**Product**
A column-mounted pneumatic manipulator that grips a steel drum, carries it and pours it out.

**Who needs it and why**
Filling and mixing plants move full drums by hand truck and tip them with two people. One operator should do it alone, guiding the drum by hand while air carries the weight.

**Work**
- Drum: 205 litre tight-head steel, ISO 15750, 572 mm body, 585 mm across the rims, 880 mm high.
- Full drums weigh up to 250 kg today. Rated load: 400 kg, for denser contents later.
- Reach: 3,185 mm from the column's axis to the tool's upright turning axis, at mid height, all round the column.
- Lift: 1,800 mm, at about 0.5 m/s. Drums go from the floor to platforms 1.5 m high.
- Pouring: turn the drum through 180 degrees at 18 degrees a second, including half-full drums of set material.
- Push at the handles: 100 N at most.
- Life: 250,000 drums.

**Site**
- Indoors, with no electric supply at the station.
- Works air at 6 bar, falling to 5 bar at busy hours.
- Clear height 5.0 m. Footprint on the concrete floor within 900 x 900 mm.
- Total mass up to 1,700 kg.

**Safety**
- If the air fails, a full drum stays up and gripped for an 8 hour shift.
- The load must not jump when a drum is emptied in the air.
- Gripping and releasing keep both hands busy (ISO 13851). A hanging drum cannot be released.
- Pneumatics to ISO 4414.

**Making**
- 40 machines a year.
- The maker is a steel fabricator with its own machining.
- No press tools or metal moulds at this volume. The deburring tumbler takes parts up to 300 mm and about 8 kg.

## Design

**What the drum asks for**

A 250 kg drum weighs 2.45 kN. Its centre hangs 400 mm beyond the tool's turning axis, so at full reach it puts 2.45 x 3.585 = 8.8 kN m on the column. With the arms and tool I estimate 18 kN m. Pouring takes nearly all of the 2.45 kN away in the air.

**1. One air pressure for every height**

- Weights alone could balance the arm. At 796 mm behind the pivot, the drum would need 250 x 1,500/796 = 471 kg more iron, and that iron would lift the arm once the drum was gone.
- A cylinder pinned straight to the arm changes its lever as the arm swings, so its pressure would need correcting with height.
- I let the cylinder pull an upright slide. Two rollers in the arm's tail run in the slide's level slots. Load lever and roller lever both shrink with the cosine of the arm angle, so the ratio stays 1,500/380 = 3.95.
- The arm swings 37 degrees each way: 2 x 1,500 x sin 37° = 1,805 mm of lift.

**2. A 200 mm cylinder at 9 bar, helped by iron**

- Bore 200 less a 50 rod leaves 29,450 mm², or 26.5 kN at 9 bar. I estimate balance at 4.4 bar empty and 7.8 bar with a full drum.
- The bare main gives too little. A 250 bore would give 23.6 kN at 5 bar against about 23 kN needed, which is no margin. A 2 to 1 booster holds 9 bar even when the main sags.
- Sixty-eight cast discs, about 200 kg, relieve the cylinder by 200 x 9.81 x 796/380 = 4.1 kN, or 1.4 bar. Without them a full drum would need 9.2 bar.
- The grip cylinder has the same bore and shares the piston and seals.

**3. A parallelogram keeps the tool upright**

- Two 120 x 120 x 6 box arms, 300 mm apart, carry the head. A single arm would tip the elbow axis as it rises, and the forearm would swing downhill.
- Screws move the lower fork pin to level the elbow. A full drum at full reach uses most of the roughly 1 degree available.
- The 100 x 120 x 6 forearm carries about 8 kN m: 8,000,000/81,000 mm³ = 99 MPa.

**4. Column and bearings**

- The column is 200 mm tube, 18 mm thick below and 12 above. At the lower tube, 18 kN m/430,000 mm³ gives 42 MPa before the peak at the gussets; the upper tube's 314,000 mm³ gives 57 MPa.
- The smallest section is the 42CrMo4 slew spindle, 120 outside and 40 inside: 18 kN m/167,500 mm³ = 107 MPa. Its shoulder has a 2 mm fillet.
- Its taper roller bearings sit 467 mm apart, so each takes 18/0.467 = 39 kN.
- Four M20 studs stand on a 690 square. With the load over a corner, the far one is pulled with at most 18/0.976 = 18 kN.

**5. Holding still while the weight changes**

- An emptied drum unbalances the slide by up to 2.45 x 3.95 = 9.7 kN. Two spring-applied, self-wedging rod locks, one for each way, are rated for 10 kN and hold 20.
- A holding valve in the cylinder's port traps the air if supply or signal fails. The locks alone are not sized to replace the cylinder. They must be, or a failed seal drops the drum: 23 + 1.47 x 3.95 = 28.8 kN with 400 kg.
- Slew, elbow and swivel have air-applied disc brakes. The slew brake presses with 4.4 kN at 182 mm radius: 2 x 0.3 x 4,400 x 0.182 = 480 N m, at an assumed friction of 0.3.
- The tilt levers have air only while the rod locks and the slew and elbow brakes are on.

**6. Grip the middle, turn about the middle**

- Held by its rim, a full drum would need 2.45 x 0.44 = 1.08 kN m to turn. Held at its centre, the worst case is a half-full drum of set material: 125 x 9.81 x 0.22 = 270 N m.
- The air motor and 60 to 1 worm are rated at 400 N m. A limiter slips at 480 N m when the drum reaches a stop.
- Two jaws press with about 5 kN each through rocking, rubber-lined shoes. Counting these alone, an upright full drum needs friction of 2.45/10 = 0.25.
- A damp drum may slip, and the shoes end 173 mm short of its rims. Longer shoes would overlap a rim by only 1.5 mm. So each shoe has two welded catches of 12 mm plate, one toward each rim, with toes that reach 5.5 mm behind it. If only two toes carry a full drum, each catch sees 1,225 x 15/450 + 1,225/180 = 48 MPa.
- A valve in the fixed middle shoe senses the drum. The jaws open only when the cylinder's pressure shows that something else carries the load.

**7. Air through the joints**

- The feed rises through the slew spindle to a rotary joint, so the arm turns without end.
- A conduit runs between the arms, over the head and down the elbow spindle's 40 mm bore. Four passages in the swivel carry the supply to the tool and three signals to and from it.
- At 0.5 m/s the cylinder takes 3.7 l/s at 9 bar, about 37 l/s of free air. The hose-burst valve shuts at 48 l/s.

**Making 40 a year**

- Frames: laser-cut S355 plate (plasma-cut for the 40 mm fork base) and sawn tube, MAG welded. Welding moves the metal, so bearing seats, pin bores and the rail's groove are finished afterwards.
- Round parts: turned from bar or thick tube.
- Cabinets: laser-cut and bent sheet.
- Counterweights: 2,720 a year, sand cast with only the hole drilled.
- Edges: small pieces are tumbled; large plates get a 0.4 mm machined chamfer.
- Bought: bearings, rail, rod locks, valves, booster, motor and reducer.

**Assembly and service**

1. Anchor and level the base; bolt on the upper column and spindle.
2. Fit the slew disc, seal carrier, bearings and fork, then set the locknut.
3. Fit rail, balance cylinder and slide. Shims bring the cylinder into line.
4. Pin on arms and head; hang forearm and swivel.
5. Fit the tool, handles, counterweights, cabinets and hoses.
6. Test for leaks, then set balance, level and stops.

For service, lower the arm onto its stop and bleed the cylinder before draining the reservoirs. Most valves stand on rails behind doors or screwed covers.

**Check against the brief**

- Drum of 250 kg: the air lifts it at an estimated 7.8 of 9 bar; the grip's friction is to be tested.
- Rated load of 400 kg: **missed**. The spare 1.2 bar lifts 91 kg more, so the arm stalls at about 340 kg. Pouring such a load would also exceed the locks' 10 kN rating. I plate the machine for 250 kg until it can lift 400 kg. For that it must get a 250 bore with its own piston (28.8 kN at 6.1 bar) and a tilt drive for 200 x 9.81 x 0.22 = 432 N m. Slide, fork and counterweights must make room for the bigger cylinder and locks; frame, grip, levelling and mass are to be worked out again.
- Reach: met, 3,185 mm at mid height; 2,883 mm at either end of the lift.
- Lift: **missed** by 77 mm. The arm swings through 1,805 mm with the limit nuts set to the full 37 degrees each way, but the lowest 83 mm would put a standing drum below the floor. Its base reaches 3,350 + 903 - 2,090 - 440 = 1,723 mm, enough for the 1.5 m platforms. For 1,800 mm the upper column must grow by 80 mm, which makes the machine about 4.5 m high. At the top of travel the grip buttons are 2.39 m up, which is awkward, and over a 1.5 m platform still 2.16 m: the buyer must say whether the operator can have a step there, or the buttons must move.
- Lift speed: 0.49 m/s at 125 mm/s of piston speed; the booster's delivery is to be tested. Before that, its flow curve must show the 37 l/s, or a 9 bar tank must be added behind it.
- Pouring: 180 degrees and the torque are met with 250 kg drums only, 270 N m needed against 400. The speed isn't shown: 18 degrees a second is 3 rpm, so the motor must turn at 3 x 60 = 180 rpm under that load, which is to be worked out from its torque curve.
- Emptying in the air: one lock takes up to 9.7 kN of its 10 kN rating. The 0.5 mm of play at its rod's foot becomes 2 mm at the drum; the lock's own take-up is to be tested.
- Works air and power: nothing is electric, and the booster can make 9 bar from 5. Conformity with ISO 4414 is still to be assessed.
- Push: estimated at 70 N; to be tested.
- Life: estimated at 370,000 drums at the arms' worst welds; to be tested.
- Height and footprint: met, about 4.4 m and 780 mm square.
- Mass: budget 1,300 kg, but the pieces add up to nearly 1,500, partly from the column's thick walls. Met by estimate as drawn, against the 1,700 allowed; to be added up again with the changes for 400 kg, then weighed.
- Eight hours without air: **missed** by the grip. For the arm, estimated 12 hours before leakage brings a lock to its rating; to be tested. The grip relies on air trapped by a check valve, and how long that holds the drum is to be tested too. A spring-applied lock on the grip rod must keep the jaws pressed without air, and the tool must grow longer to house it; the lock's force and the tool's new length are to be worked out, and its take-up and the linings' creep over 8 hours are to be tested.
- Two-hand control and release interlock: provided; the circuit is worked out on paper only and is to be tested. If release is held with a full drum hanging, the arm sinks about 0.5 m before the burst valve shuts, then creeps down with the jaws closed: a safe release is **missed**. A throttle in the balance line, switched in while the balance signal is at empty but the cylinder still loaded, must let it only creep from the start; setting down takes longer. Its bore, the valves that switch it and their room in the cabinet are to be worked out.
- Grip on damp drums: to be tested. The catches stop a slipping drum by its rims after 20 mm, or after up to 40 mm if it was gripped off mid height; that jolt is to be tested too, from the full 40 mm. The operator must first set the toes between the rims by eye, within 20 mm of mid height: a toe that closes on a rim keeps the linings off the drum, and it must be gripped again before lifting. The jaws do not draw a drum home, so the operator must first push the tool against it.

**Next**

1. Draw the taller column, the bigger cylinder, rod locks and tilt drive, the grip's lock and the throttle; the model below lacks them all.
2. Rework frame, grip and drives for 400 kg.
3. Test locks, throttle and catches with a 400 kg drum. Release waits for this.

design.py (build123d, millimetres) builds the pieces and their assembly, and ends with product, the parts list, where each made piece names the folder of its shop programs. Part 1 of 7:

FILE: design.py
"""Column-mounted pneumatic drum manipulator: plated for 250 kg, 3,185 reach, 1,800 lift.

Air above the balance piston pulls a slotted slide down. The slide bears on two rollers in the tail of a
counterweighted parallelogram, so one pressure balances the load at every height. Slew, elbow and swivel are
pushed by hand and locked by air brakes. The tool grips the drum with a cylinder and tilts it with an air motor.

Outlines are lists of corners (x, y) or (x, y, radius). Turned sections are lists of (diameter, z) or
(diameter, z, chamfer). Tapped holes are (thread, depth).
"""

from collections import namedtuple
from functools import cache
from math import asin, atan2, cos, degrees, hypot, radians, sin, sqrt, tan

from build123d import *


UP, DOWN, RIGHT, LEFT, BACK, FRONT = (0, 0, 1), (0, 0, -1), (1, 0, 0), (-1, 0, 0), (0, 1, 0), (0, -1, 0)
ON, UNDER = (Align.CENTER, Align.CENTER, Align.MIN), (Align.CENTER, Align.CENTER, Align.MAX)
SIDES = (-1, 1)

# ---- Axes and pose
PIVOT_X, PIVOT_Z, PIVOT_GAP = -30, 3350, 300
ARM, LINK_AT, TAIL = 1500, 580, 380
ELBOW_AT, FOREARM = 415, 1300
SWIVEL_DROP, TILT_DROP, DRUM_OUT = 895, 1195, 400
BASE_TURN, LIFT_DOWN, ELBOW_TURN, SWIVEL_TURN, TILT_TURN = 28, 12.5, -117, 101, -60
LIFT_RANGE, ELBOW_RANGE, TILT_RANGE, GRIP_STROKE, DOOR_SWING = 37, 150, 180, 25, 110

# ---- Standard parts
PITCH = {4: 0.7, 5: 0.8, 6: 1, 8: 1.25, 10: 1.5, 12: 1.75, 16: 2, 20: 2.5}
CLEAR = {4: 4.5, 5: 5.5, 6: 6.6, 8: 9, 10: 11, 12: 13.5, 16: 17.5, 20: 22}  # ISO 273, medium
HEXAGON = {5: (8, 3.5, 4.7), 6: (10, 4, 5.2), 8: (13, 5.3, 6.8), 10: (16, 6.4, 8.4), 12: (18, 7.5, 10.8), 16: (24, 10, 14.8), 20: (30, 12.5, 18)}  # flats, head, nut
WASHER = {12: (13, 37, 3), 16: (17, 50, 3), 20: (21, 37, 3)}  # ISO 7093; M20 is ISO 7089
END_HOLE = {12: 28, 16: 36}  # depth of the tapped hole in a pin's end
LOCKNUT = {45: (65, 10, 1.5), 50: (70, 11, 1.5), 90: (120, 16, 2), 120: (155, 20, 2)}  # DIN 981: across, high, pitch
SHOULDER_SCREW = {8: (6, 11, 13, 5.5, 4), 10: (8, 13, 16, 7, 5), 16: (12, 18, 24, 11, 8), 20: (16, 22, 30, 14, 10)}  # ISO 7379: thread, its length, head across and high, key
G18, G38, G12 = (9.73, 0.907), (16.66, 1.337), (20.96, 1.814)  # ISO 228 pipe threads
TAPPING, TAPPING_PILOT, TAPPING_CLEAR = 4.2, 3.3, 5
SLEW_BEARING, ELBOW_BEARING, SWIVEL_BEARING = (120, 180, 38, 38, 29), (90, 140, 32, 32, 24), (50, 80, 20, 20, 15.5)  # ISO 355: d, D, T, B, C
NEEDLE_BEARING, THRUST_WASHER, ROLLER = (35.04, 47, 30), (35.2, 62, 1.5), (35, 72, 29)  # RNA6906 and NUTR35
TILT_BEARING, TILT_RACE, TILT_INNER_PCD, TILT_OUTER_PCD, TILT_SINK, TILT_CLOCK = (115, 240, 28), 178, 139, 217, 8.6, 7.5  # RU178G
RAIL, RAIL_PITCH, RAIL_SINK, CARRIAGE, CARRIAGE_HOLES, CARRIAGE_TAP = (900, 23, 22), 60, 9, (84, 48, 40), 35, 8  # size 25 profile rail, ISO 12090
WELD_PLAY, SEAT, PRESS = 0.2, 0.02, 0.03  # on the diameter: a plate over a tube, a bearing seat m5, a pressed pin
SLEW_CUP, ELBOW_CUP, SWIVEL_CUP, NEEDLE_CUP = (bearing[1] - PRESS for bearing in (SLEW_BEARING, ELBOW_BEARING, SWIVEL_BEARING, NEEDLE_BEARING))  # housing bores N7
CONDUIT, GLAND, CLIP_REACH, CLIP_RISE = 28, 40, 24, 17
HOSE_CLIP, HOSE_CLIP_REACH, HOSE_CLIP_RISE = 8, 13, 7
EDGE_BREAK, HAND_BREAK = 0.4, 0.3  # cut edges are broken: plates on the machine; sheet, tube ends and open holes by hand

# ---- Base and column
BASE_W, BASE_T, BASE_Z, ANCHOR_PITCH, ANCHOR_HOLE, ANCHOR_L, DRAIN_HOLE = 780, 25, 45, 690, 25, 140, 40
BASE_TOP = BASE_Z + BASE_T
LEVEL_AT, LEVEL_PCD = (-225, 115), 66
COLUMN_D, COLUMN_SPIGOT, COLUMN_VENT, COLUMN_VENT_Z, COLUMN_VENT_TURN = 200, 6, 6, 1365, -73
LOWER_WALL, UPPER_WALL = 18, 12  # a full drum at full reach puts 90 MPa on the lower tube at the gussets' tips
COLUMN_R = COLUMN_D / 2
GUSSET, GUSSET_T, GUSSET_HOLE = [(178, 0), (295, 0), (135, 296, 12), (COLUMN_R, 296), (COLUMN_R, 72), (122, 72, 12)], 12, (245, 38)
FLANGE_D, FLANGE_T, FLANGE_PCD, FLANGE_BOLTS = 300, 25, 260, 12
SPLIT_Z, MOUNT_Z = 1435, 1950
UPPER_COLUMN_Z = SPLIT_Z + 2 * COLUMN_SPIGOT
INLET_Z, INLET_TURN, INLET_HOLE = 1835, -30, 26
DISC_T, PAD_INSET, STOP_HOLE, SLEW_STOPS = 8, 18, 10.5, (12, 300)  # the stop holes lie inside the track of the pads
SLEW_SHOULDER, SLEW_FILLET, SLEW_FOOT_D = 135, 2, 125
SLEW_DISC_Z = 2120
SLEW_DISC, ELBOW_DISC, SWIVEL_DISC = (400, SLEW_SHOULDER + 0.5, 154, 8), (310, 120, 155, 6), (230, 78, 95, 6)  # across, bore, screw circle, screw
NECK_D = 170
NECK = [(SLEW_FOOT_D, -165, 1), (NECK_D, -165, 1), (NECK_D, -4, 0.5), (SLEW_SHOULDER, -4), (SLEW_SHOULDER, 4, 1), (SLEW_FOOT_D, 4, SLEW_FILLET + 0.5)]
COLUMN_FLANGE, MOUNTING_FLANGE = ([(tube + 0.3, 0), (FLANGE_D, 0, 1), (FLANGE_D, FLANGE_T, 1), (tube + 0.3, FLANGE_T)] for tube in (COLUMN_D, NECK_D))
SPINDLE_BORE, SPINDLE_FOOT, SPINDLE_TOP, SLEW_LOW, SLEW_HIGH = 40, -155, 580, 52, 557  # from the disc
# On each spindle the lower cone is pressed on an m5 seat; the upper one slides on the h6 shank, so that the locknut sets the preload.
SLEW_SEAT, ELBOW_SEAT, SWIVEL_SEAT = (bearing[0] + SEAT for bearing in (SLEW_BEARING, ELBOW_BEARING, SWIVEL_BEARING))
SLEW_SHANK, ELBOW_SHANK, SWIVEL_SHANK = (bearing[0] for bearing in (SLEW_BEARING, ELBOW_BEARING, SWIVEL_BEARING))
SLEW_ROOTS = [(SLEW_FOOT_D + 0.1, 4), (SLEW_SEAT, SLEW_LOW)]  # both shoulders run out in a radius
SLEW_SPINDLE = [(SPINDLE_BORE, SPINDLE_FOOT, 1), (SLEW_ROOTS[0][0], SPINDLE_FOOT, 2), SLEW_ROOTS[0], (SLEW_SHOULDER, 4, 0.5), (SLEW_SHOULDER, SLEW_LOW, 2), SLEW_ROOTS[1],
                (SLEW_SEAT, SLEW_LOW + SLEW_BEARING[3]), (SLEW_SHANK, SLEW_LOW + SLEW_BEARING[3] + 2), (SLEW_SHANK, SLEW_HIGH - 4), (SLEW_SHANK - 3, SLEW_HIGH - 4), (SLEW_SHANK - 3, SLEW_HIGH),
                (SLEW_SHANK, SLEW_HIGH), (SLEW_SHANK, SPINDLE_TOP, 1.5), (SPINDLE_BORE, SPINDLE_TOP, 1)]
# The spindle's bore carries the air. Its upper plug rises through the slew cover; its lower one reaches down to a nipple that is screwed in from outside the column
PLUG_FIT, PLUG_L, PLUG_COLLAR, PLUG_NECK, PLUG_TOP, PLUG_BORE, JOINT_THREAD, JOINT_HOLE = 39.9, 25, 5, 28, 57, 12, (16, 1.5), 18
SPINDLE_PLUG = [(0, -PLUG_L), (PLUG_FIT, -PLUG_L, 1), (PLUG_FIT, 0), (50, 0, 0.5), (50, PLUG_COLLAR, 0.5), (PLUG_NECK, PLUG_COLLAR), (PLUG_NECK, PLUG_TOP, 1), (0, PLUG_TOP)]
STUB_D, STUB_BORE, STUB_FLAT, STUB_FLAT_L, STUB_PORT_Z, NIPPLE_L = 45, 14, 19, 32, INLET_Z - SLEW_DISC_Z - SPINDLE_FOOT, 100
STUB_BORE_L = PLUG_L - STUB_PORT_Z + 5
FEED_STUB = [(0, STUB_PORT_Z - 22), (STUB_D, STUB_PORT_Z - 22, 1), (STUB_D, 0, 0.5), (PLUG_FIT, 0), (PLUG_FIT, PLUG_L, 1), (0, PLUG_L)]
BOOSTER_AT, BOOSTER_D, BOOSTER_L, BOOSTER_HOLES = (-30, -215, 1870), 120, 360, (60, 80)
FILTER_AT, BOOSTER_OUT, BOOSTER_GAUGES = (-115, -25, 86), (45, 0, 86), [(-35, -60, 22), (10, -60, 22)]
DUMP_VALVE_L, MAINS_TAP = 60, (-90, 32, 86)  # the dump valve is piloted from the inlet side of the booster
SHELF_W, SHELF_T, SHELF_LEG, SHELF_OUT = 100, 6, 110, 180

# ---- Brakes, from the middle of the pads: x outward, z toward the cylinder
Brake = namedtuple("Brake", "side length holes screw rod thread pad ear")  # the cylinder's sizes to ISO 21287, its plunger, and its guide screws
LARGE_BRAKE, SMALL_BRAKE = Brake(95.5, 74, 72, 8, 20, 12, 36, (-17, 59)), Brake(75.5, 74, 56.5, 6, 16, 10, 30, (-17, 49))  # bores 80 and 63
BRAKE_SIZES = (LARGE_BRAKE, SMALL_BRAKE, SMALL_BRAKE)  # slew, elbow, swivel
BRAKE_PLATE_Z, BRAKE_PLATE_T, BRAKE_GUIDE, BRAKE_ROD_OUT, BRAKE_PORT = 10, 20, 10.2, 8, 66
CUSHION = (10, 19, 5)  # each brake slides on two shoulder screws against these rubber springs, so that both linings bear
STOP_L, ELBOW_STOP = 16, (ELBOW_DISC[0] / 2 - PAD_INSET, 0)  # the red stop stands where the pads never come, and only backs up the buffers
STOP_SLEEVE = (20, 4.5, STOP_L)
BRAKE_FACE = BRAKE_PLATE_Z + BRAKE_PLATE_T
BRAKE_SHIM = (10, 18, 2.5)  # a pack on each side of the bracket; moving rings from one to the other sets the gap, 2.5 either way
BRAKE_SEAT = BRAKE_FACE + CUSHION[2] + BRAKE_SHIM[2]
PAD_T, PAD_GAP, ANVIL_GAP = 5, 1, 1
ANVIL_Z = -DISC_T / 2 - ANVIL_GAP - PAD_T
CALIPER, CALIPER_W, CALIPER_BOLT = [(-19, -25), (46, -25), (46, BRAKE_PLATE_Z), (22, BRAKE_PLATE_Z), (22, ANVIL_Z), (-19, ANVIL_Z)], 45, (34, 11)
PLUNGER_Z, PLUNGER_TOP = DISC_T / 2 + PAD_GAP + PAD_T, BRAKE_FACE - BRAKE_ROD_OUT
SLEW_PLUNGER, PLUNGER = ([(0, PLUNGER_Z), (b.pad - 0.2, PLUNGER_Z, 0.5), (b.pad - 0.2, PLUNGER_TOP, 1), (b.thread - 2.5, PLUNGER_TOP), (b.thread - 2.5, PLUNGER_TOP + 3), (b.thread, PLUNGER_TOP + 3),
                          (b.thread, PLUNGER_TOP + 13, 1), (0, PLUNGER_TOP + 13)] for b in (LARGE_BRAKE, SMALL_BRAKE))
BRAKE_BRACKET_W, BRAKE_BRACKET_T, FOOT_T = 124, 15, 25
BRAKE_SCREWS = [CUSHION[2] + 2 * BRAKE_SHIM[2] + bracket for bracket in (FOOT_T, BRAKE_BRACKET_T, BRAKE_BRACKET_T)]

# ---- Fork
HOUSING_Z, FORK_BASE_Z = SLEW_DISC_Z + BRAKE_SEAT, 2710
HOUSING_L = FORK_BASE_Z - HOUSING_Z
HOUSING_LOW, HOUSING_HIGH = SLEW_DISC_Z + SLEW_LOW + SLEW_BEARING[2] - HOUSING_Z, SLEW_DISC_Z + SLEW_HIGH - SLEW_BEARING[2] - HOUSING_Z
SLEW_HOUSING = [(SLEW_CUP, 0, 1), (COLUMN_D, 0), (COLUMN_D, HOUSING_L), (SLEW_CUP, HOUSING_L, 1), (SLEW_CUP, HOUSING_HIGH), (168, HOUSING_HIGH), (168, HOUSING_LOW), (SLEW_CUP, HOUSING_LOW)]
SLEW_SEAL, SEAL_FLANGE_T, SEAL_SPIGOT, SEAL_BOLTS = (SLEW_SHOULDER, 170, 12), 6, (179.85, 10), (4, 190, 45)  # the seal is pressed into its carrier on the bench
SEAL_FLOOR = SEAL_SPIGOT[1] - SLEW_SEAL[2]
SEAL_CARRIER = [(160, -SEAL_FLANGE_T, 0.5), (COLUMN_D, -SEAL_FLANGE_T, 0.5), (COLUMN_D, 0), (SEAL_SPIGOT[0], 0), (*SEAL_SPIGOT, 1), (SLEW_SEAL[1], SEAL_SPIGOT[1], 1), (SLEW_SEAL[1], SEAL_FLOOR), (160, SEAL_FLOOR)]
FOOT = [(-207, -108, 12), (-72, -108, 12), (-72, -182, 6), (72, -182, 6), (72, -60), (-25, 60), (-25, 108, 5), (-207, 108, 12)]
FOOT_TOP = HOUSING_Z + FOOT_T
CYLINDER_X, CYLINDER_PIN_Z = -350, 2215
LUG_Y, LUG_T, LUG_H, LUG_R = 15, 20, 94, 50
RIB_Y, RIB_T, RIB_HOLE = 88, 12, (-132, 76)
RIB_X = -sqrt(COLUMN_R**2 - RIB_Y**2)
FOOT_RIB = [(-200, 0), (RIB_X, 0), (RIB_X, 120), (-125, 120, 60), (-200, 94, 12)]
FORK_BASE_T, FORK_BORE, FORK_NOSE = 40, 184, 125
FORK_Z = FORK_BASE_Z + FORK_BASE_T
FORK_TAIL, FORK_LAP = -148, 10  # base and back are halved into each other
FORK_BASE_HALF = [(FORK_NOSE, 135, 6), (61, 150, 6), (FORK_TAIL, 150, 6), (FORK_TAIL, 64, 6), (-COLUMN_R - FORK_LAP, 64, 10)]
FORK_BASE = FORK_BASE_HALF + [(x, -y, r) for x, y, r in FORK_BASE_HALF[::-1]]
FORK_Y, UPRIGHT_T = 101, 25
UPRIGHT = [(-107, FORK_Z - PIVOT_Z), (85, FORK_Z - PIVOT_Z), (85, -370), (66, -70), (48, 86, 55), (-55, 86, 55), (-90, -65), (-107, -380)]
LEVEL_SLOT, UPRIGHT_BOLT = (46, 35.4), (-60, -135)
UPRIGHT_HOLES = [(-70, -560), (50, -560), (-65, -450), (52, -440), (0, -395), (52, -155), (52, -130), (52, -105)]  # for the optional fork cover
RAIL_X, RAIL_Z = -123, 2280
RAIL_HOLES = [RAIL_Z + RAIL_PITCH * (k + 0.5) for k in range(RAIL[0] // RAIL_PITCH)]
FORK_BACK_W, FORK_BACK_T, FORK_TIES, FORK_TIE_H = 60, 25, (150, 360), 50
BED_L = 760  # the bed lies under all that the carriages run on, and the rail's lower end stands free
BED_Z = RAIL_Z + RAIL[0] - BED_L
BED_HOLES = [z for z in RAIL_HOLES if z > BED_Z]
RAIL_SEAT, RAIL_SEAT_W, FORK_LAP_AT, FORK_LAP_W = -RAIL_X - COLUMN_R, RAIL[1] + 0.06, FORK_Z - FORK_BASE_T / 2 - BED_Z, FORK_BASE_T + 1
COVER_W, COVER_T, COVER_HOLES, JOINT_HOLES, JOINT_SCREW = 180, 5, (150, 150), 62, (8, 25)  # two shoulder screws turn the rotary joint and let it float
LEVEL_BAR, LEVEL_BAR_T = [(-30, -385, 4), (30, -385, 4), (30, 34, 4), (-30, 34, 4)], 20
LEVEL_BLOCK, LEVEL_BLOCK_X, LEVEL_BLOCK_Z, LEVEL_BLOCK_HOLES, LEVEL_SCREW_UP = (25, 60, 30), 70, 2985, 36, 14
LEVEL_SCREW_L = 60  # each screw can push its bar to the end of the slot
BRACKET_W, BRACKET_T = 90, 15

# ---- Cylinders: both have a bore of 200 and share heads, pistons and seals
BORE, BARREL_D, ROD_D, HEAD_T, HEAD_SPIGOT, PISTON_T, PISTON_RECESS = 200, 210, 50, 28, 15, 45, 13
HEAD_H, HEAD_FIT = HEAD_T + HEAD_SPIGOT, BORE - 0.1
# Spigots centre the balance cylinder on its end plates, the grip cylinder in the tilt flange, and the end plate with its reducer on that cylinder
TILT_FLANGE_BORE, END_PLATE_BORE, FOOT_PLATE_BORE, WIPER_D, WIPER_Z, SPIGOT_L, SPIGOT_PLAY = 190, 60, 20, 60, 5, 6, 0.1
ROD_NECK, GRIP_NECK = 4, 16  # these two heads are thicker outside their ports, which gives room for the valves there and for a spanner
HEAD_RING_Z, PISTON_RING_Z, GUIDE_RING_Z, HUB_RING_Z, SEAL_Z, BUSH_L = 35, 30, 7, 35, 4, 20
HEAD_RIM = [(BARREL_D, HEAD_T, 0.5), (HEAD_FIT, HEAD_T), (HEAD_FIT, HEAD_RING_Z - 2), (195, HEAD_RING_Z - 2), (195, HEAD_RING_Z + 2), (HEAD_FIT, HEAD_RING_Z + 2), (HEAD_FIT, HEAD_H, 1.5)]
BLIND_BACK, ROD_BACK, GRIP_HEAD_BACK, SHAFT_BACK = (
    [(bore, -neck - spigot), (seat - SPIGOT_PLAY, -neck - spigot, 1), (seat - SPIGOT_PLAY, -neck), (BARREL_D, -neck, 0.5)]
    for bore, seat, neck, spigot in ((0, FOOT_PLATE_BORE, 0, SPIGOT_L), (50.5, WIPER_D, ROD_NECK, WIPER_Z - 1), (50.5, TILT_FLANGE_BORE, GRIP_NECK, SPIGOT_L), (36, END_PLATE_BORE, 0, SPIGOT_L)))
BLIND_HEAD = [*BLIND_BACK, *HEAD_RIM, (0, HEAD_H)]
ROD_BORE = [(55, HEAD_H, 0.5), (55, HEAD_H - BUSH_L), (50.5, HEAD_H - BUSH_L), (50.5, SEAL_Z + 8), (60, SEAL_Z + 8), (60, SEAL_Z), (50.5, SEAL_Z)]
ROD_HEAD, GRIP_HEAD = [*ROD_BACK, *HEAD_RIM, *ROD_BORE], [*GRIP_HEAD_BACK, *HEAD_RIM, *ROD_BORE]
SHAFT_HEAD = [*SHAFT_BACK, *HEAD_RIM, (36, HEAD_H, 0.5), (36, SEAL_Z + 8), (45, SEAL_Z + 8), (45, SEAL_Z), (36, SEAL_Z)]
HEAD_FLAT, PORT_DEPTH, AIRWAY_R = 103.5, 16, 78  # each fitting seals on a flat, ISO 16030
TEST_PORT, SMALL_PORT, LARGE_PORT = (G18, 6, 5), (G38, 10, 8), (G12, 17, 15)  # thread, and the airways across and along the head
PISTON_D, PISTON_GROOVE, GUIDE_RING = 199, 184.5, (195, 199.94, 9.5)  # grooves to ISO 7425-1 and ISO 10766
PISTON = [(90, 0, 0.5), (PISTON_D, 0, 1.5), (PISTON_D, GUIDE_RING_Z), (195, GUIDE_RING_Z), (195, GUIDE_RING_Z + 9.7), (PISTON_D, GUIDE_RING_Z + 9.7),
          (PISTON_D, PISTON_RING_Z - 3.15), (PISTON_GROOVE, PISTON_RING_Z - 3.15), (PISTON_GROOVE, PISTON_RING_Z + 3.15), (PISTON_D, PISTON_RING_Z + 3.15),
          (PISTON_D, PISTON_T - 2, 1.5), (120, PISTON_T - 2), (120, PISTON_T, 0.5), (45, PISTON_T, 0.5),
          (45, HUB_RING_Z + 1.65), (49, HUB_RING_Z + 1.65), (49, HUB_RING_Z - 1.65), (45, HUB_RING_Z - 1.65), (45, PISTON_RECESS, 0.5), (90, PISTON_RECESS)]
END_PLATE_W, END_PLATE_T, TIE_PITCH, TIE_L = 215, 15, 176, 670
CYLINDER_Z, LIFT_BARREL_L = 2288, 546
LIFT_BARREL_Z = CYLINDER_Z + END_PLATE_T + HEAD_T
CYLINDER_TOP = LIFT_BARREL_Z + LIFT_BARREL_L + HEAD_T + ROD_NECK
LIFT_PORT_TURN, VENT_TURN = -115, -110
EYE_T, EYE_R, EYE_W = 25, 54, 165
EYE_SHIM = (35.1, 45, 2.4)  # a pack on each side of the eye brings the cylinder in line with the slide
ROD_SPAN, PISTON_SEAT = 610, PISTON_T - PISTON_RECESS
# The piston's O-ring rides up a lead-in of 18 degrees at the rod's tip, and one of 17 from the thread's relief to its seat (ISO 3601-2)
TIP_LEAD_IN, SEAT_LEAD_IN = [(43, 1 - PISTON_T), (44.96, 4 - PISTON_T)], [(42.5, 3 - PISTON_SEAT), (44.96, 7 - PISTON_SEAT)]
PISTON_END = [*TIP_LEAD_IN, (44.96, -PISTON_SEAT), (42.5, -PISTON_SEAT), *SEAT_LEAD_IN, (44.96, 0), (ROD_D, 0, 0.5)]
CROSS_FLATS, CROSS_DROP = 50, 87
ROD_NUT_Z = ROD_SPAN + CROSS_FLATS
ROD_TOP = ROD_NUT_Z + 33
LIFT_ROD = [(0, -PISTON_T + 1), *PISTON_END, (ROD_D, ROD_SPAN, 2), (30, ROD_SPAN), (30, ROD_NUT_Z - 3), (27.5, ROD_NUT_Z - 3), (27.5, ROD_NUT_Z), (30, ROD_NUT_Z), (30, ROD_TOP, 1), (0, ROD_TOP)]

# ---- Slide, from the cylinder's axis and the rollers' height
SLIDE_Y, SLIDE_T = 30, 15
SLIDE_HEAD = [(200, -490), (200, -32, 40), (80, 88, 40), (-116, 88, 35), (-116, -52, 20), (-38, -134, 40), (128, -146, 45), (128, -492)]
SLIDE_PLATE, SLIDE_BOLTS = [*SLIDE_HEAD, (146, -700, 12), (192, -700, 12)], (-682, -400)
FAR_SLIDE_PLATE, FAR_SLIDE_BOLTS = [*SLIDE_HEAD, (139, -618, 12), (195, -618, 12)], (-590, -500, -400)  # it ends above the bridge's arm
SLOT_X, SLOT_L, TRACK_Z = -22, 156, 36.2
STRIP_L, STRIP_W, STRIP_T, STRIP_LIP, STRIP_PITCH, STRIP_HOLE_Y, STRIP_SINK = 130, 28, 12, 5, 86, 17, 6.5
SLIDE_BLOCK_T, SLIDE_BLOCK_Z, CARRIAGES, CARRIAGE_SINK = 25, (-700, -382), (-642, -447), 7
SLIDE_BLOCK_X = RAIL_X - CARRIAGE[2] - CYLINDER_X
SLIDE_BOLT_X = SLIDE_BLOCK_X - SLIDE_BLOCK_T / 2
SMALL_PIN = 25
CROSS_END = SLIDE_Y + SLIDE_T - 0.5
CROSS_SPINDLE = [(0, -CROSS_END), (24.97, -CROSS_END, 1), (24.97, -SLIDE_Y), (70, -SLIDE_Y, 1), (70, SLIDE_Y, 1), (24.97, SLIDE_Y), (24.97, CROSS_END, 1), (0, CROSS_END)]

# ---- Lift brake, behind the far upright
# A hardened rod stands on an arm of the slide's bridge and runs through two self-wedging rod locks, one for each way.
# Its foot floats 1.5 all round on a shoulder screw, so the locks put no side load on the rail.
ROD_LOCK_D, ROD_LOCK_L, ROD_LOCK_FLANGE, ROD_LOCK_HOLES = 71, 152, (72, 12), 60
LOCK_ROD_X, LOCK_ROD_Y, LOCK_ROD_D, LOCK_ROD_L = CYLINDER_X + SLIDE_BOLT_X, 122, 25, 810
LOCK_ROD = [(0, 0), (LOCK_ROD_D, 0, 0.5), (LOCK_ROD_D, LOCK_ROD_L, 2), (0, LOCK_ROD_L)]
LOCK_ROD_SCREW, LOCK_ROD_WASHER, LOCK_ROD_HOLE, LOCK_ROD_PLAY = (16, 60), (17, 30, 3), 19, 0.5
BRIDGE_ARM_Y, BRIDGE_ARM_Z, BRIDGE_FILLET = 140, SLIDE_BLOCK_Z[0] + LOCK_ROD_SCREW[1] - LOCK_ROD_WASHER[2] - LOCK_ROD_PLAY, 12
SLIDE_BRIDGE = [(SLIDE_Y, SLIDE_BLOCK_Z[0]), (SLIDE_Y, SLIDE_BLOCK_Z[1]), (-SLIDE_Y, SLIDE_BLOCK_Z[1]), (-SLIDE_Y, BRIDGE_ARM_Z, BRIDGE_FILLET), (-BRIDGE_ARM_Y, BRIDGE_ARM_Z), (-BRIDGE_ARM_Y, SLIDE_BLOCK_Z[0])]
LOCK_SHELF_Z, LOCK_SHELF_T, LOCK_SKIM, LOCK_SKIM_X, FORK_TIE_X = 3100, 25, 1, -138, -COLUMN_R - FORK_BACK_T
LOCK_SHELF = [(-215, 70, 10), (FORK_TIE_X, 70), (FORK_TIE_X, FORK_Y), (-131, FORK_Y), (-131, FORK_Y + UPRIGHT_T), (-75, FORK_Y + UPRIGHT_T), (-75, 142), (FORK_TIE_X, 162), (-215, 162, 10)]

# ---- Parallelogram, along each arm from its pivot
ARM_W, ARM_WALL, ARM_OVER = 120, 6, 38
PIN, BOSS_PILOT, BOSS_D, BOSS_L = 35, 50, 70, 39
NEEDLE_Z = BOSS_L - NEEDLE_BEARING[2] - 0.5
ARM_BOSS = [(36, -ARM_WALL, 0.5), (49.8, -ARM_WALL, 1), (49.8, 0), (BOSS_D, 0), (BOSS_D, BOSS_L, 1), (NEEDLE_CUP, BOSS_L, 0.5), (NEEDLE_CUP, NEEDLE_Z), (36, NEEDLE_Z)]
# At the three main pivots that have no tail plates, one sleeve holds both bearings and is welded into both walls. A cap in each end keeps the tubes square under twist
SLEEVE_D, SLEEVE_BORE, SLEEVE_END, SLEEVE_SEAT = 60, 40, ARM_W / 2 + BOSS_L, ARM_W / 2 + NEEDLE_Z
SLEEVE_HOLE, UPPER_SLEEVES, LOWER_SLEEVES = SLEEVE_D + WELD_PLAY, [ARM], [0, ARM]
SLEEVE_HALF = [(SLEEVE_D, SLEEVE_END, 0.5), (NEEDLE_CUP, SLEEVE_END, 0.5), (NEEDLE_CUP, SLEEVE_SEAT), (SLEEVE_BORE, SLEEVE_SEAT)]
ARM_SLEEVE = [*[(d, -z, *edge) for d, z, *edge in SLEEVE_HALF[::-1]], *SLEEVE_HALF]
ARM_CAP_T, ARM_CAP_GAP, ARM_CAP_VENT, ARM_CAP_VENT_Z = 6, 0.5, 8, -40
TAIL_T, TAIL_R, TAIL_BOLT = 20, 46, (-150, 103)
TAIL_Y, TAIL_SHIM = ARM_W / 2 + TAIL_T, (17, 24, 1.5)  # the counterweight frame goes over the tail plates with play, which a pack at each bolt takes up
TAIL_PLATE = [(-395, 43), (-380, -30), (-190, -21, 150), (-100, -34), (-38, -47), (185, -47, 10), (185, 47, 10), (30, 92), (-150, 138, 40)]
LINK_T, LINK_R, LINK_WAIST, LINK_TAPER = 12, 38, 48, 70
WEIGHT_ARM_T, WEIGHT_AT, WEIGHT_PCD, WEIGHT_CLOCK = 15, (-796, -38), 240, 5
WEIGHT_ARM = [(-615, -30), (-367, 54), (-150, 70, 100), (40, 72, 40), (80, -68, 10), (180, -54), (332, -29, 12), (317, 45), (272, 86), (22, 167), (-111, 183), (-389, 165), (-700, 64, 30),
              (-812, 138, 36), (-970, -53, 36), (-781, -212, 36)]
WEIGHT_ARM_Y, WEIGHT_ARM_HOLES = TAIL_Y + TAIL_SHIM[2], [(-55, 146), (20, 107), (105, 117)]
WEIGHT_D, WEIGHT_T, WEIGHT_HUB, WEIGHTS_INSIDE, WEIGHTS_OUTSIDE, WEIGHT_ROD_L = 160, 20, 44, 5, 6, 650
WEIGHT_PITCH = 2 * WEIGHT_ARM_Y / WEIGHTS_INSIDE
WEIGHT_END = WEIGHT_ARM_Y + WEIGHT_ARM_T + WEIGHTS_OUTSIDE * WEIGHT_PITCH
WEIGHT_YS = [(k - WEIGHTS_INSIDE // 2) * WEIGHT_PITCH for k in range(WEIGHTS_INSIDE)] + [s * (WEIGHT_END - (k - 0.5) * WEIGHT_PITCH) for s in SIDES for k in range(WEIGHTS_OUTSIDE, 0, -1)]
CLAMP_X, CLAMP_LUG, CLAMP_LUG_Z, CLAMP_BAR = 220, (60, 44, 15), 60, (45, 280, 20)
CLAMP_Y = WEIGHT_ARM_Y + WEIGHT_ARM_T + CLAMP_LUG[1] / 2
CLAMP_SADDLE = (CLAMP_LUG[0], 2 * WEIGHT_ARM_Y, 25)  # joins both counterweight arms; at 25 N m the two bolts squeeze the arm between it and the bar with 20 kN
LIMIT_AT, LIMIT_BOSS_D, LIMIT_BOSS_L, ROD_END_W, LIMIT_ROD_L, ROD_END_L = 240, 55, 20, 25, 600, 77
LIMIT_BOSS = [(0, -ARM_W), (49.8, -ARM_W, 1), (49.8, 0), (LIMIT_BOSS_D, 0), (LIMIT_BOSS_D, LIMIT_BOSS_L - 3, 2), (28, LIMIT_BOSS_L - 3), (28, LIMIT_BOSS_L), (0, LIMIT_BOSS_L)]  # welded into both walls
ROD_END_BOLT_L = 80
LIMIT_Y = -ARM_W / 2 - LIMIT_BOSS_L - ROD_END_W / 2
LIMIT_PIVOT, LIMIT_BLOCK, LIMIT_CHEEK_T, LIMIT_DOG, DOG_SCREW_FLATS = (160, LIMIT_Y, 2716), (40, 42, 40), 20, 15, 24
LIMIT_CHEEK = [(-35, -28, 6), (30, -28, 26), (30, 34, 30), (-35, 34)]
LIMIT_GUSSET, LIMIT_GUSSET_T = [(0, 0), (FORK_NOSE - PIVOT_X - UPRIGHT[1][0], 0), (15, 55), (0, 55)], 12
LOCK_PLATE, LOCK_PLATE_T, LOCK_PLATE_SCREW = [(-34, -6.5, 7), (20, -28, 18), (20, 28, 18), (-34, 6.5, 7)], 4, -26  # it keeps a pivot screw from turning
LIMIT_PAD, LIMIT_PAD_T = [(45, -47, 6), (325, -47, 6), (280, 47, 6), (45, 47, 6)], 8
ARM_CLIPS, FOREARM_CLIPS = (440, 1150), (300, 1050)

# ---- Head, elbow and forearm, from the head's upper pin
CHEEK_T, CHEEK_R, HEAD_TOP, HEAD_BOTTOM, HEAD_BOX, HEAD_PLATE_T = 12, 60, 60, -153, 210, 10
HEAD_NOSE = ELBOW_AT + HEAD_BOX / 2 - 5
CHEEK = [(-CHEEK_R, HEAD_TOP, 58), (-CHEEK_R, -PIVOT_GAP), (CHEEK_R, -PIVOT_GAP), (CHEEK_R, -245, 20), (205, HEAD_BOTTOM, 40), (HEAD_NOSE, HEAD_BOTTOM, 4), (HEAD_NOSE, HEAD_TOP, 10)]
ELBOW_D, ELBOW_DISC_Z, ELBOW_LOW, ELBOW_HIGH = 170, -222, -202, 34
ELBOW_FOOT = ELBOW_DISC_Z + DISC_T / 2
ELBOW_HOUSING = [(ELBOW_CUP, ELBOW_FOOT, 1), (ELBOW_D, ELBOW_FOOT), (ELBOW_D, HEAD_TOP), (ELBOW_CUP, HEAD_TOP, 1), (ELBOW_CUP, ELBOW_HIGH - ELBOW_BEARING[2]), (130, ELBOW_HIGH - ELBOW_BEARING[2]),
                 (130, ELBOW_LOW + ELBOW_BEARING[2]), (ELBOW_CUP, ELBOW_LOW + ELBOW_BEARING[2])]
ELBOW_COVER_T, ELBOW_COVER_HOLE = 3, 60
FOREARM_W, FOREARM_H, FOREARM_TOP, HUB_D, NOSE_D, WELD_LAND = 100, 120, -257, 140, 120, 10
FOREARM_LOW = FOREARM_TOP - FOREARM_H
HUB_LOW, HUB_TOP = FOREARM_LOW - WELD_LAND, FOREARM_TOP + WELD_LAND
HUB_SOCKET, NOSE_SOCKET, SOCKET_H = 39, 25, FOREARM_H + 1  # the tube is let into hub and nose, which leaves a land for an 8 mm fillet all round
FOREARM_Z = FOREARM_LOW + FOREARM_H / 2
# At each end of the elbow's swing the forearm's side meets a buffer under the head
BUFFER_D, BUFFER_L, BUFFER_STUD, BUFFER_R, BUFFER_Z, BUFFER_PLATE_T = 50, 50, 25, 280, -290, 25
BUFFERS = [Pos(ELBOW_AT, 0) * Rot(0, 0, s * ELBOW_RANGE) * Pos(BUFFER_R, s * (FOREARM_W / 2 + BUFFER_L)) * Rot(90 * s, 0, 0) for s in SIDES]
BUFFER_PLATE = [*[tuple((BUFFERS[1] * Pos(s * 30, 0)).position)[:2] for s in SIDES], (CHEEK_R - 2, FORK_Y), (38, FORK_Y), (38, 64, 3), (70, 64, 6)]  # half of it
ELBOW_SPINDLE = [(SPINDLE_BORE, HUB_LOW, 4), (HUB_D, HUB_LOW, 0.5), (HUB_D, HUB_TOP, 0.5), (100, HUB_TOP, 2), (100, ELBOW_LOW, 2), (ELBOW_SEAT, ELBOW_LOW, 1.3),
                 (ELBOW_SEAT, ELBOW_LOW + ELBOW_BEARING[3]), (ELBOW_SHANK, ELBOW_LOW + ELBOW_BEARING[3] + 2), (ELBOW_SHANK, ELBOW_HIGH - 4), (87, ELBOW_HIGH - 4), (87, ELBOW_HIGH),
                 (ELBOW_SHANK, ELBOW_HIGH), (ELBOW_SHANK, ELBOW_HIGH + 19, 1.5), (SPINDLE_BORE, ELBOW_HIGH + 19, 4)]
NOSE = [(SPINDLE_BORE, HUB_LOW), (NOSE_D, HUB_LOW, 0.5), (NOSE_D, HUB_TOP, 0.5), (SPINDLE_BORE, HUB_TOP)]
NOSE_CAP_D, NOSE_CAP_T, DROP_D, DROP_WALL = 95, 4, 88.9, 5
NOSE_GUSSET, NOSE_GUSSET_T = [(-70, 0), (-115, 0), (-115, -10), (-55, -70), (-DROP_D / 2, -70), (-DROP_D / 2, -22), (-58, -22), (-70, -10)], 8

# ---- Swivel, from its disc
SWIVEL_D, SWIVEL_FLANGE_D, SWIVEL_TOP, SWIVEL_PCD, DROP_FLANGE_T, DROP_FLANGE_BORE = 110, 145, 170, 126, 20, 76
SWIVEL_LOW, SWIVEL_HIGH, SWIVEL_BORE, COLLAR_D, COLLAR_Z, OUTLET_FLAT = 6, 160, 50.2, 70, (-30, -8), 33.5
POST_TOP, POST_CAP_D, POST_SPIGOT, DUCT_WELL = -58, 104, (57.6, 8), (44, -43)  # the spindle's flange caps the post, with room for a fillet all round
GALLERIES, SWIVEL_SEALS = (43, 61, 79, 97), (34, 52, 70, 88, 106)
RELIEF_D, RELIEF_W, RELIEF_RAMP = 52, 6, 2.5  # at each port the bore is relieved, so that the O-rings pass it unharmed
SWIVEL_SEAMS, SEAM_W, SWIVEL_NECK, SWIVEL_CLOCK, SWIVEL_COVER, SWIVEL_COVER_Z, SWIVEL_COVER_HOLES = (66, 116), 3, 138, 60, (38, 75, 4), 60, (22, 50)
SWIVEL_HOUSING = [(SWIVEL_CUP, 4, 0.5), (SWIVEL_D, 4, 0.5), *[corner for z in SWIVEL_SEAMS for corner in ((SWIVEL_D, z, EDGE_BREAK), (SWIVEL_D - 2, z), (SWIVEL_D - 2, z + SEAM_W), (SWIVEL_D, z + SEAM_W, EDGE_BREAK))],
                  (SWIVEL_D, SWIVEL_NECK), (SWIVEL_FLANGE_D, SWIVEL_NECK, 1), (SWIVEL_FLANGE_D, SWIVEL_TOP, 1), (SWIVEL_CUP, SWIVEL_TOP, 1), (SWIVEL_CUP, 140), (72, 140), (72, 138),
                  (SWIVEL_BORE, 138, 1), (SWIVEL_BORE, 28, 1), (72, 28), (72, 26), (SWIVEL_CUP, 26)]
SPINDLE_END = POST_TOP - POST_SPIGOT[1]
SWIVEL_SPINDLE = [(0, SPINDLE_END), (POST_SPIGOT[0], SPINDLE_END, 1), (POST_SPIGOT[0], POST_TOP), (POST_CAP_D, POST_TOP, EDGE_BREAK), (POST_CAP_D, COLLAR_Z[0], 1), (COLLAR_D, COLLAR_Z[0], 2), (COLLAR_D, COLLAR_Z[1], 1),
                  (60, COLLAR_Z[1]), (60, SWIVEL_LOW, 0.5), (SWIVEL_SEAT, SWIVEL_LOW), (SWIVEL_SEAT, 26), (SWIVEL_SHANK, 28),
                  (SWIVEL_SHANK, SWIVEL_HIGH - 3), (47.5, SWIVEL_HIGH - 3), (47.5, SWIVEL_HIGH), (SWIVEL_SHANK, SWIVEL_HIGH), (SWIVEL_SHANK, SWIVEL_HIGH + 14, 1), (0, SWIVEL_HIGH + 14)]
SWIVEL_ROOT, SEAL_GROOVE_W, GALLERY_W = 46, 3.3, 5
DUCT_D, DUCT_R, DUCT_TURNS, OUTLET_Z, OUTLET_FLAT_L = 12, 13, (72, 144, 216, 288), -17, 18
PORT_FLAT, PORT_FLAT_L, PORT_FLAT_Z = 51, 90, 70

# ---- Tool frame, from the swivel disc
POST_W, POST_WALL, POST_L, POST_SCREWS, TRIM_Z = 70, 6, 222, (-75, -115), -245
POST_END, TRIM_LEVER_TOP, TRIM_LEVER_T, POST_SLOT_R = POST_TOP - POST_L, -170, 20, 2.5  # the lever passes through the post and is welded into both walls
TRIM_LEVER = [(-POST_W / 2, POST_END), (150, POST_END), (225, -262), (258, -262, 4), (258, -228, 4), (222, -228), (150, -198), (POST_W / 2, TRIM_LEVER_TOP), (-POST_W / 2, TRIM_LEVER_TOP)]
POST_SLOT_W, POST_SLOT_X = TRIM_LEVER_T + WELD_PLAY, POST_TOP - TRIM_LEVER_TOP - POST_SLOT_R
CRANK_Y, CRANK_T, CRANK_FOOT, TILT_FLANGE_X, TILT_FLANGE_T = 35.5, 8, -1006, 121, 25
TILT_RECESS, TILT_SKIM = (TILT_BEARING[1] + SPIGOT_PLAY, 4), (BARREL_D + 4, 1)  # seats of the bearing and the cylinder: across, deep
TILT_SEAT, TILT_BACK = TILT_FLANGE_X + TILT_RECESS[1], TILT_FLANGE_X + TILT_FLANGE_T
TILT_FACE = TILT_BACK - TILT_SKIM[1]
TILT_TAB = (60, 345)
TILT_LOBE, TILT_LOBE_BOLTS = [(-85, -198, 8), (100, -198, 8), (145, -160, 8)], [(-76, -135), (22, -180), (108, -172)]  # fixing points for an optional stop
CRANK = [(-38, -207, 36), (-38, -272, 26), (88, -327, 40), (105, -401), (TILT_FLANGE_X, TILT_TAB[1] - TILT_DROP), (TILT_BACK, TILT_TAB[1] - TILT_DROP), (TILT_BACK, CRANK_FOOT), (330, CRANK_FOOT, 20), (338, -909, 60),
         (260, -403), (260, -292, 6), (232, -288, 8), (232, -199, 8), (260, -195, 4), (260, -163, 6), (215, -163, 10), (150, -203, 30)]
CRANK_WEB_L, CRANK_WEB_T, CRANK_WEBS = 440, 5, ((128, -620, -2), (280, -660, -8))  # x, z and lean of each
TRIM_X, TRIM_TIP, TRIM_BLOCK, TRIM_GAP = 240, 17, (40, 25), 50
TILT_FLANGE_D, GRIP_TIE_HOLE, GRIP_TIE_IN = 390, 17, 12
FIXTURE_HOLES = (4, 345)  # count and circle; both tilt flanges are held by these for milling
# A lug on the carrier meets an eccentric stop at each end of the tilt; turning a stop shifts its end by 1.4 degrees either way.
TILT_STOP_R, TILT_STOP_D, TILT_STOP_L, TILT_STOP_THROW, TILT_LUG, TILT_LUG_TURN = 160, 40, 22, 4, (36, 30, 20), 132
TILT_STOP_OFF = degrees(asin((TILT_LUG[1] + TILT_STOP_D) / 2 / TILT_STOP_R))
TILT_STOPS = [Rot(0, 0, turn) * Pos(TILT_STOP_R - TILT_STOP_THROW, 0) for turn in (TILT_LUG_TURN - TILT_RANGE - TILT_STOP_OFF, TILT_LUG_TURN + TILT_STOP_OFF)]
GRIP_BARREL_L, GRIP_TIES, GRIP_TIE_PCD, GRIP_TIE_L, GRIP_PORT_TURN = 186, 8, 236, 300, 22.5
GRIP_HEAD_X = TILT_FACE + GRIP_NECK
GRIP_BACK = GRIP_HEAD_X + 2 * HEAD_T + GRIP_BARREL_L
REGISTER, REDUCER_PCD = 152, 180  # the reducer's output flange: register 152 H8
GRIP_END_PLATE = [(END_PLATE_BORE, 0, 1), (260, 0, 1), (260, END_PLATE_T, 1), (REGISTER - SPIGOT_PLAY, END_PLATE_T), (REGISTER - SPIGOT_PLAY, END_PLATE_T + 4, 1), (END_PLATE_BORE, END_PLATE_T + 4, 1)]
REDUCER_X, REDUCER_W, REDUCER_HALF, REDUCER_Z, WORM_UP, WORM_RATIO = 575, 140, 105, (-100, 132), 90, 60
MOTOR_D, MOTOR_L, MOTOR_HOLES, MOTOR_PORTS = 65, 170, 64, 30
GRIP_PISTON_X = GRIP_HEAD_X + HEAD_H + GRIP_STROKE
KEY, KEY_DEPTH, SQUARE, SQUARE_PLAY = (100, 10, 8), 5, 27, 0.2  # DIN 6885 key for a 35 shaft

# ---- Gripper, from the drum's centre: x toward the tool, z along the drum
DRUM_R, DRUM_RIM, DRUM_H, DRUM_BEADS = 286, 585, 880, (105, 125, 145)
LINING_T, SHOE_T, SHOE_L, SHOE_ARC, CENTRE_ARC, SHOE_TURNS, SHOE_PIN_R = 5, 6, 510, 27, 38, (-104, -62), 325
SHOE_R, SHOE_HOLE, SHOE_HOLE_IN = DRUM_R + LINING_T + SHOE_T, 7, (3, 25)
DRUM_VALVE_Z, DRUM_VALVE_THREAD, DRUM_VALVE_L, DRUM_VALVE_HOLE, TILT_CLIP = 90, (12, 1), 55, 16, (172, 18)  # a drum that lies on the centre shoe presses this valve
SHOE_PINS = [(SHOE_PIN_R * cos(radians(a)), SHOE_PIN_R * sin(radians(a))) for a in SHOE_TURNS]
SHOE_STOPS, SHOE_ROCK = [[polar(SHOE_R + 4, a - 4.5 * s) for s in SIDES] for a in SHOE_TURNS], 9.7  # a shoe rocks until it meets one of these corners
SHOE_LUG, SHOE_LUG_Z, SHOE_LUG_T = [(280, -55), (SHOE_PIN_R + 21, -17, 18), (SHOE_PIN_R + 21, 17, 18), (280, 55)], 67, 20
# Catches stop a slipping drum by its rims. Their toes stand 20 short of the rims and 1 off the skin; they are turned aside to leave the pins and links free
CATCH_TOE, CATCH_TOP, CATCH_T, CATCH_TURN = DRUM_R + 1, DRUM_H / 2 - 32, 12, -7
SHOE_CATCH = [(SHOE_R, 200), (SHOE_R + 15, 200, 6), (SHOE_R + 15, CATCH_TOP, 6), (CATCH_TOE, CATCH_TOP), (CATCH_TOE, CATCH_TOP - 14), (SHOE_R, CATCH_TOP - 14, 4)]

CARRIER_X, CARRIER_FLANGE_D, CARRIER_FLANGE_T, CARRIER_BORE, CARRIER_RECESS, SPACER_T = 480, 370, 15, 100, (166, 3), 5
BEARING_SPACER = [(CARRIER_BORE, 0, 0.5), (CARRIER_RECESS[0] - SPIGOT_PLAY, 0, 0.5), (CARRIER_RECESS[0] - SPIGOT_PLAY, SPACER_T), (TILT_BEARING[0] - SPIGOT_PLAY, SPACER_T),
                  (TILT_BEARING[0] - SPIGOT_PLAY, SPACER_T + 20, 1), (CARRIER_BORE, SPACER_T + 20, 0.5)]  # centres the carrier in the bearing
CARRIER_Z, CARRIER_T, CARRIER_HEEL, CARRIER_TIP, CARRIER_BACK_T = 67, 8, (CARRIER_X, 135), (432, 306), 6
CARRIER_BOLTS = [(444, 46 * s) for s in SIDES]  # they close the holes through which the yoke is greased
CARRIER_HALF = [CARRIER_HEEL, CARRIER_TIP, (332, 306, 25), (300, 205, 20), (298, 135, 15), (338, 82, 20), (350, 30, 60)]
DRIVE_BAR_T, DRIVE_BAR = 25, [(-180, -CARRIER_Z), (-135, -CARRIER_Z), (-105, -38, 20), (105, -38, 20), (135, -CARRIER_Z), (180, -CARRIER_Z)]  # half of it
JAW_PIVOT, JAW_Z, JAW_T, JAW_HUB_D = (388, -270), 58, 8, 50
JAW_BACK, JAW_BACK_T = [(-88, -337), (11, -366), (112, -380), (231, -365), (340, -328)], 5
JAW_PLATE = [(-106, -331, 14), *JAW_BACK[1:4], (426, -299, 36), (426, -232, 36), (330, -232, 60), (290, -250, 60), (210, -270, 60), *SHOE_STOPS[1], (72, -309, 60), (-15, -314, 60), *SHOE_STOPS[0]]
JAW_HUB_L = 2 * CARRIER_Z - 1
JAW_HUB = [(28, -JAW_HUB_L / 2, 0.5), (JAW_HUB_D, -JAW_HUB_L / 2, 1), (JAW_HUB_D, JAW_HUB_L / 2, 1), (28, JAW_HUB_L / 2, 0.5)]
YOKE_X, YOKE_PIN_Y, YOKE, YOKE_BORE = 398, 100, (40, 250, 120), 45.5
GRIP_LINK_Z, GRIP_LINK_T, GRIP_LINK_R = 88.5, 12, 24
GRIP_LINK = [(150, -310), (275, -310, 40), (420, -222, 40), (421, -YOKE_PIN_Y), (375, -YOKE_PIN_Y), (356, -195, 40), (250, -264, 50), (150, -264)]
GRIP_PIN_L = 2 * (GRIP_LINK_Z + GRIP_LINK_T) + 1
GRIP_SPAN = GRIP_PISTON_X + DRUM_OUT - YOKE_X - YOKE[0] / 2
GRIP_NUT_Z, GRIP_RING_Z = GRIP_SPAN + YOKE[0], GRIP_SPAN - 12
GRIP_ROD = [(36, -PISTON_T + 1, 0.5), *PISTON_END, (ROD_D, GRIP_SPAN, 1), (44.96, GRIP_SPAN), (44.96, GRIP_NUT_Z - 3), (42.5, GRIP_NUT_Z - 3), (42.5, GRIP_NUT_Z), (44.96, GRIP_NUT_Z), (44.96, GRIP_NUT_Z + 12, 1),
            (36, GRIP_NUT_Z + 12, 0.5), (36, GRIP_RING_Z + 2), (40, GRIP_RING_Z + 2), (40, GRIP_RING_Z - 2), (36, GRIP_RING_Z - 2)]
SHAFT_X = SHOE_R + 2 - DRUM_OUT
SHAFT_L = REDUCER_X + REDUCER_W / 2 - SHAFT_X
CIRCLIP_Z = SHAFT_L - REDUCER_W  # DIN 471 groove
TILT_SHAFT = [(0, 0), (34.95, 0, 2), (34.95, CIRCLIP_Z - 1.6), (33, CIRCLIP_Z - 1.6), (33, CIRCLIP_Z), (34.95, CIRCLIP_Z), (34.95, SHAFT_L, 1.5), (0, SHAFT_L)]

# ---- Cabinets and boxes: (width, height, depth), from the middle of the back wall
SHEET, DOOR_DEPTH, DOOR_GAP = 2, 20, 0.5
MAIN_CABINET, MAIN_CABINET_AT = (475, 500, 200), (0, 200, 2393)
TOOL_CABINET, TOOL_CABINET_AT = (380, 460, 190), (304, -90, -645)
CABINET_HOLES, TOOL_CABINET_OFF, HINGE_Y, LOCK_IN, KEEPER = (60, 340), -110, 143, 55, (22, 40, 3)
VALVE_RAIL, VALVE_PITCH = (330, 30, 6), 38  # tapped M5 all along
MAIN_ROWS, TOOL_ROWS, VALVE_BOX_ROWS = (135, -20, -135), (85, -85), (170, 40, -90)
MAIN_GLAND, MAIN_INLETS, MAIN_GROMMET, GROMMET, BALANCE_OUTLET, BALANCE_GROMMET = (-150, 70), [(-60, 100), (205, 158)], (-115, 25), 26, (205, 220), 35
HOLDING_OUTLET, LOWERING_AT = (205, 175), (150, 110)
CABINET_CLIP, RATING_PLATE, RATING_HOLES, RATING_Y = (-72, -100), (120, 120, 1.5), 108, 100
TOOL_GLANDS, TOOL_OUTLET, TOOL_GROMMETS = ((-150, 100), (150, 60)), (-55, 25), [(25, 95), (65, 95), (25, 140), (65, 140), (-55, 40)]
TOOL_TOP_SCREWS, TOOL_SIDE_SCREWS = [(x, 100) for x in (-52, -26, 62, 92)], [(y, 150) for y in (185, -75, -140)]  # fixing points for optional valves
GAUGES, GAUGE_HOLE, GAUGE_SCREWS = ((-78, 109), (62, 109)), 42, 54
MOTOR_BOX, MOTOR_BOX_AT, MOTOR_BOX_FOOT, MOTOR_BOX_SCREWS = (160, 280, 118), (510, -245, 55), 66, ((50, 30), (50, 90))
MOTOR_BOX_VENT, MOTOR_GROMMETS, LID_LIP = (-50, 26), ((-115, 45), (-115, 80)), 18
VALVE_BOX, VALVE_BOX_AT, VALVE_BOX_T = (392, 535, 106), (762, 0, -677.5), 3
VALVE_BOX_BOLTS, VALVE_BOX_GLANDS = (-170.5, -15.5, 170.5), (-140, 0, 140)
PANEL_H, PANEL_DROP, SELECTORS, DIAL_HOLE = 815, 105, ((-120, 232), (150, 232)), 60
PANEL_FACE_SCREWS = [(-128, y) for y in (320, 262, 200, 140, 40)]  # for the legend strips
BOW_D, BOW_PITCH, BOW_H, BOW_Y = 10, 88, 60, 43
BOW_FEET = [(0, BOW_Y + s * BOW_PITCH / 2) for s in SIDES]
STATION, STATION_AT, STATION_LIP, BUTTON_HOLE = (75, 256, 100), (867, 362, -1055), 60, 22.5
STATION_BUTTONS, STATION_LEVER = (84, -20, -72), 32

# ---- Handles
OUTRIGGER_W, OUTRIGGER_WALL, OUTRIGGER_ZS, INNER_TUBE_X, SPLICE_X = 50, 3, (-733, -795), 180, (510, 612)
OUTRIGGER_Y = CRANK_Y + CRANK_T
OUTRIGGER_Z = sum(OUTRIGGER_ZS) / 2
SPLICE_PLATE, SPLICE_HOLES, SPLICE_T, PACKER_T = (102, 134), (80, 112), 6, OUTRIGGER_ZS[0] - OUTRIGGER_ZS[1] - OUTRIGGER_W
OUTRIGGER_PLATE, OUTRIGGER_HOLES = (380, 240, 8), (350, 200)
LOOP_X, LOOP_Y, LOOP_Z, LOOP_HALF, LOOP_BEND, LOOP_D, HANDLE_WALL = 890, 300, -790, 455, 80, 30, 2
HANDLE_RAIL_X, HANDLE_RAIL_W, HANDLE_RAIL_T, HANDLE_RAIL_PITCH = 815, 26, 10, 31
GRIP_AT, GRIP_Z, GRIP_D = (912, 420), (-1325, -868), 28
GRIP_PLATE_ZS, GRIP_PLATE_T = (-880, -1194), 8
GRIP_PLATE_Y = VALVE_BOX[0] / 2 + HANDLE_RAIL_T
GRIP_PLATE = [(802, GRIP_PLATE_Y), (828, GRIP_PLATE_Y), (875, 270, 10), (875, 385, 10), (936, 398, 18), (936, 444, 18), (831, 444, 10), (831, 315, 10)]
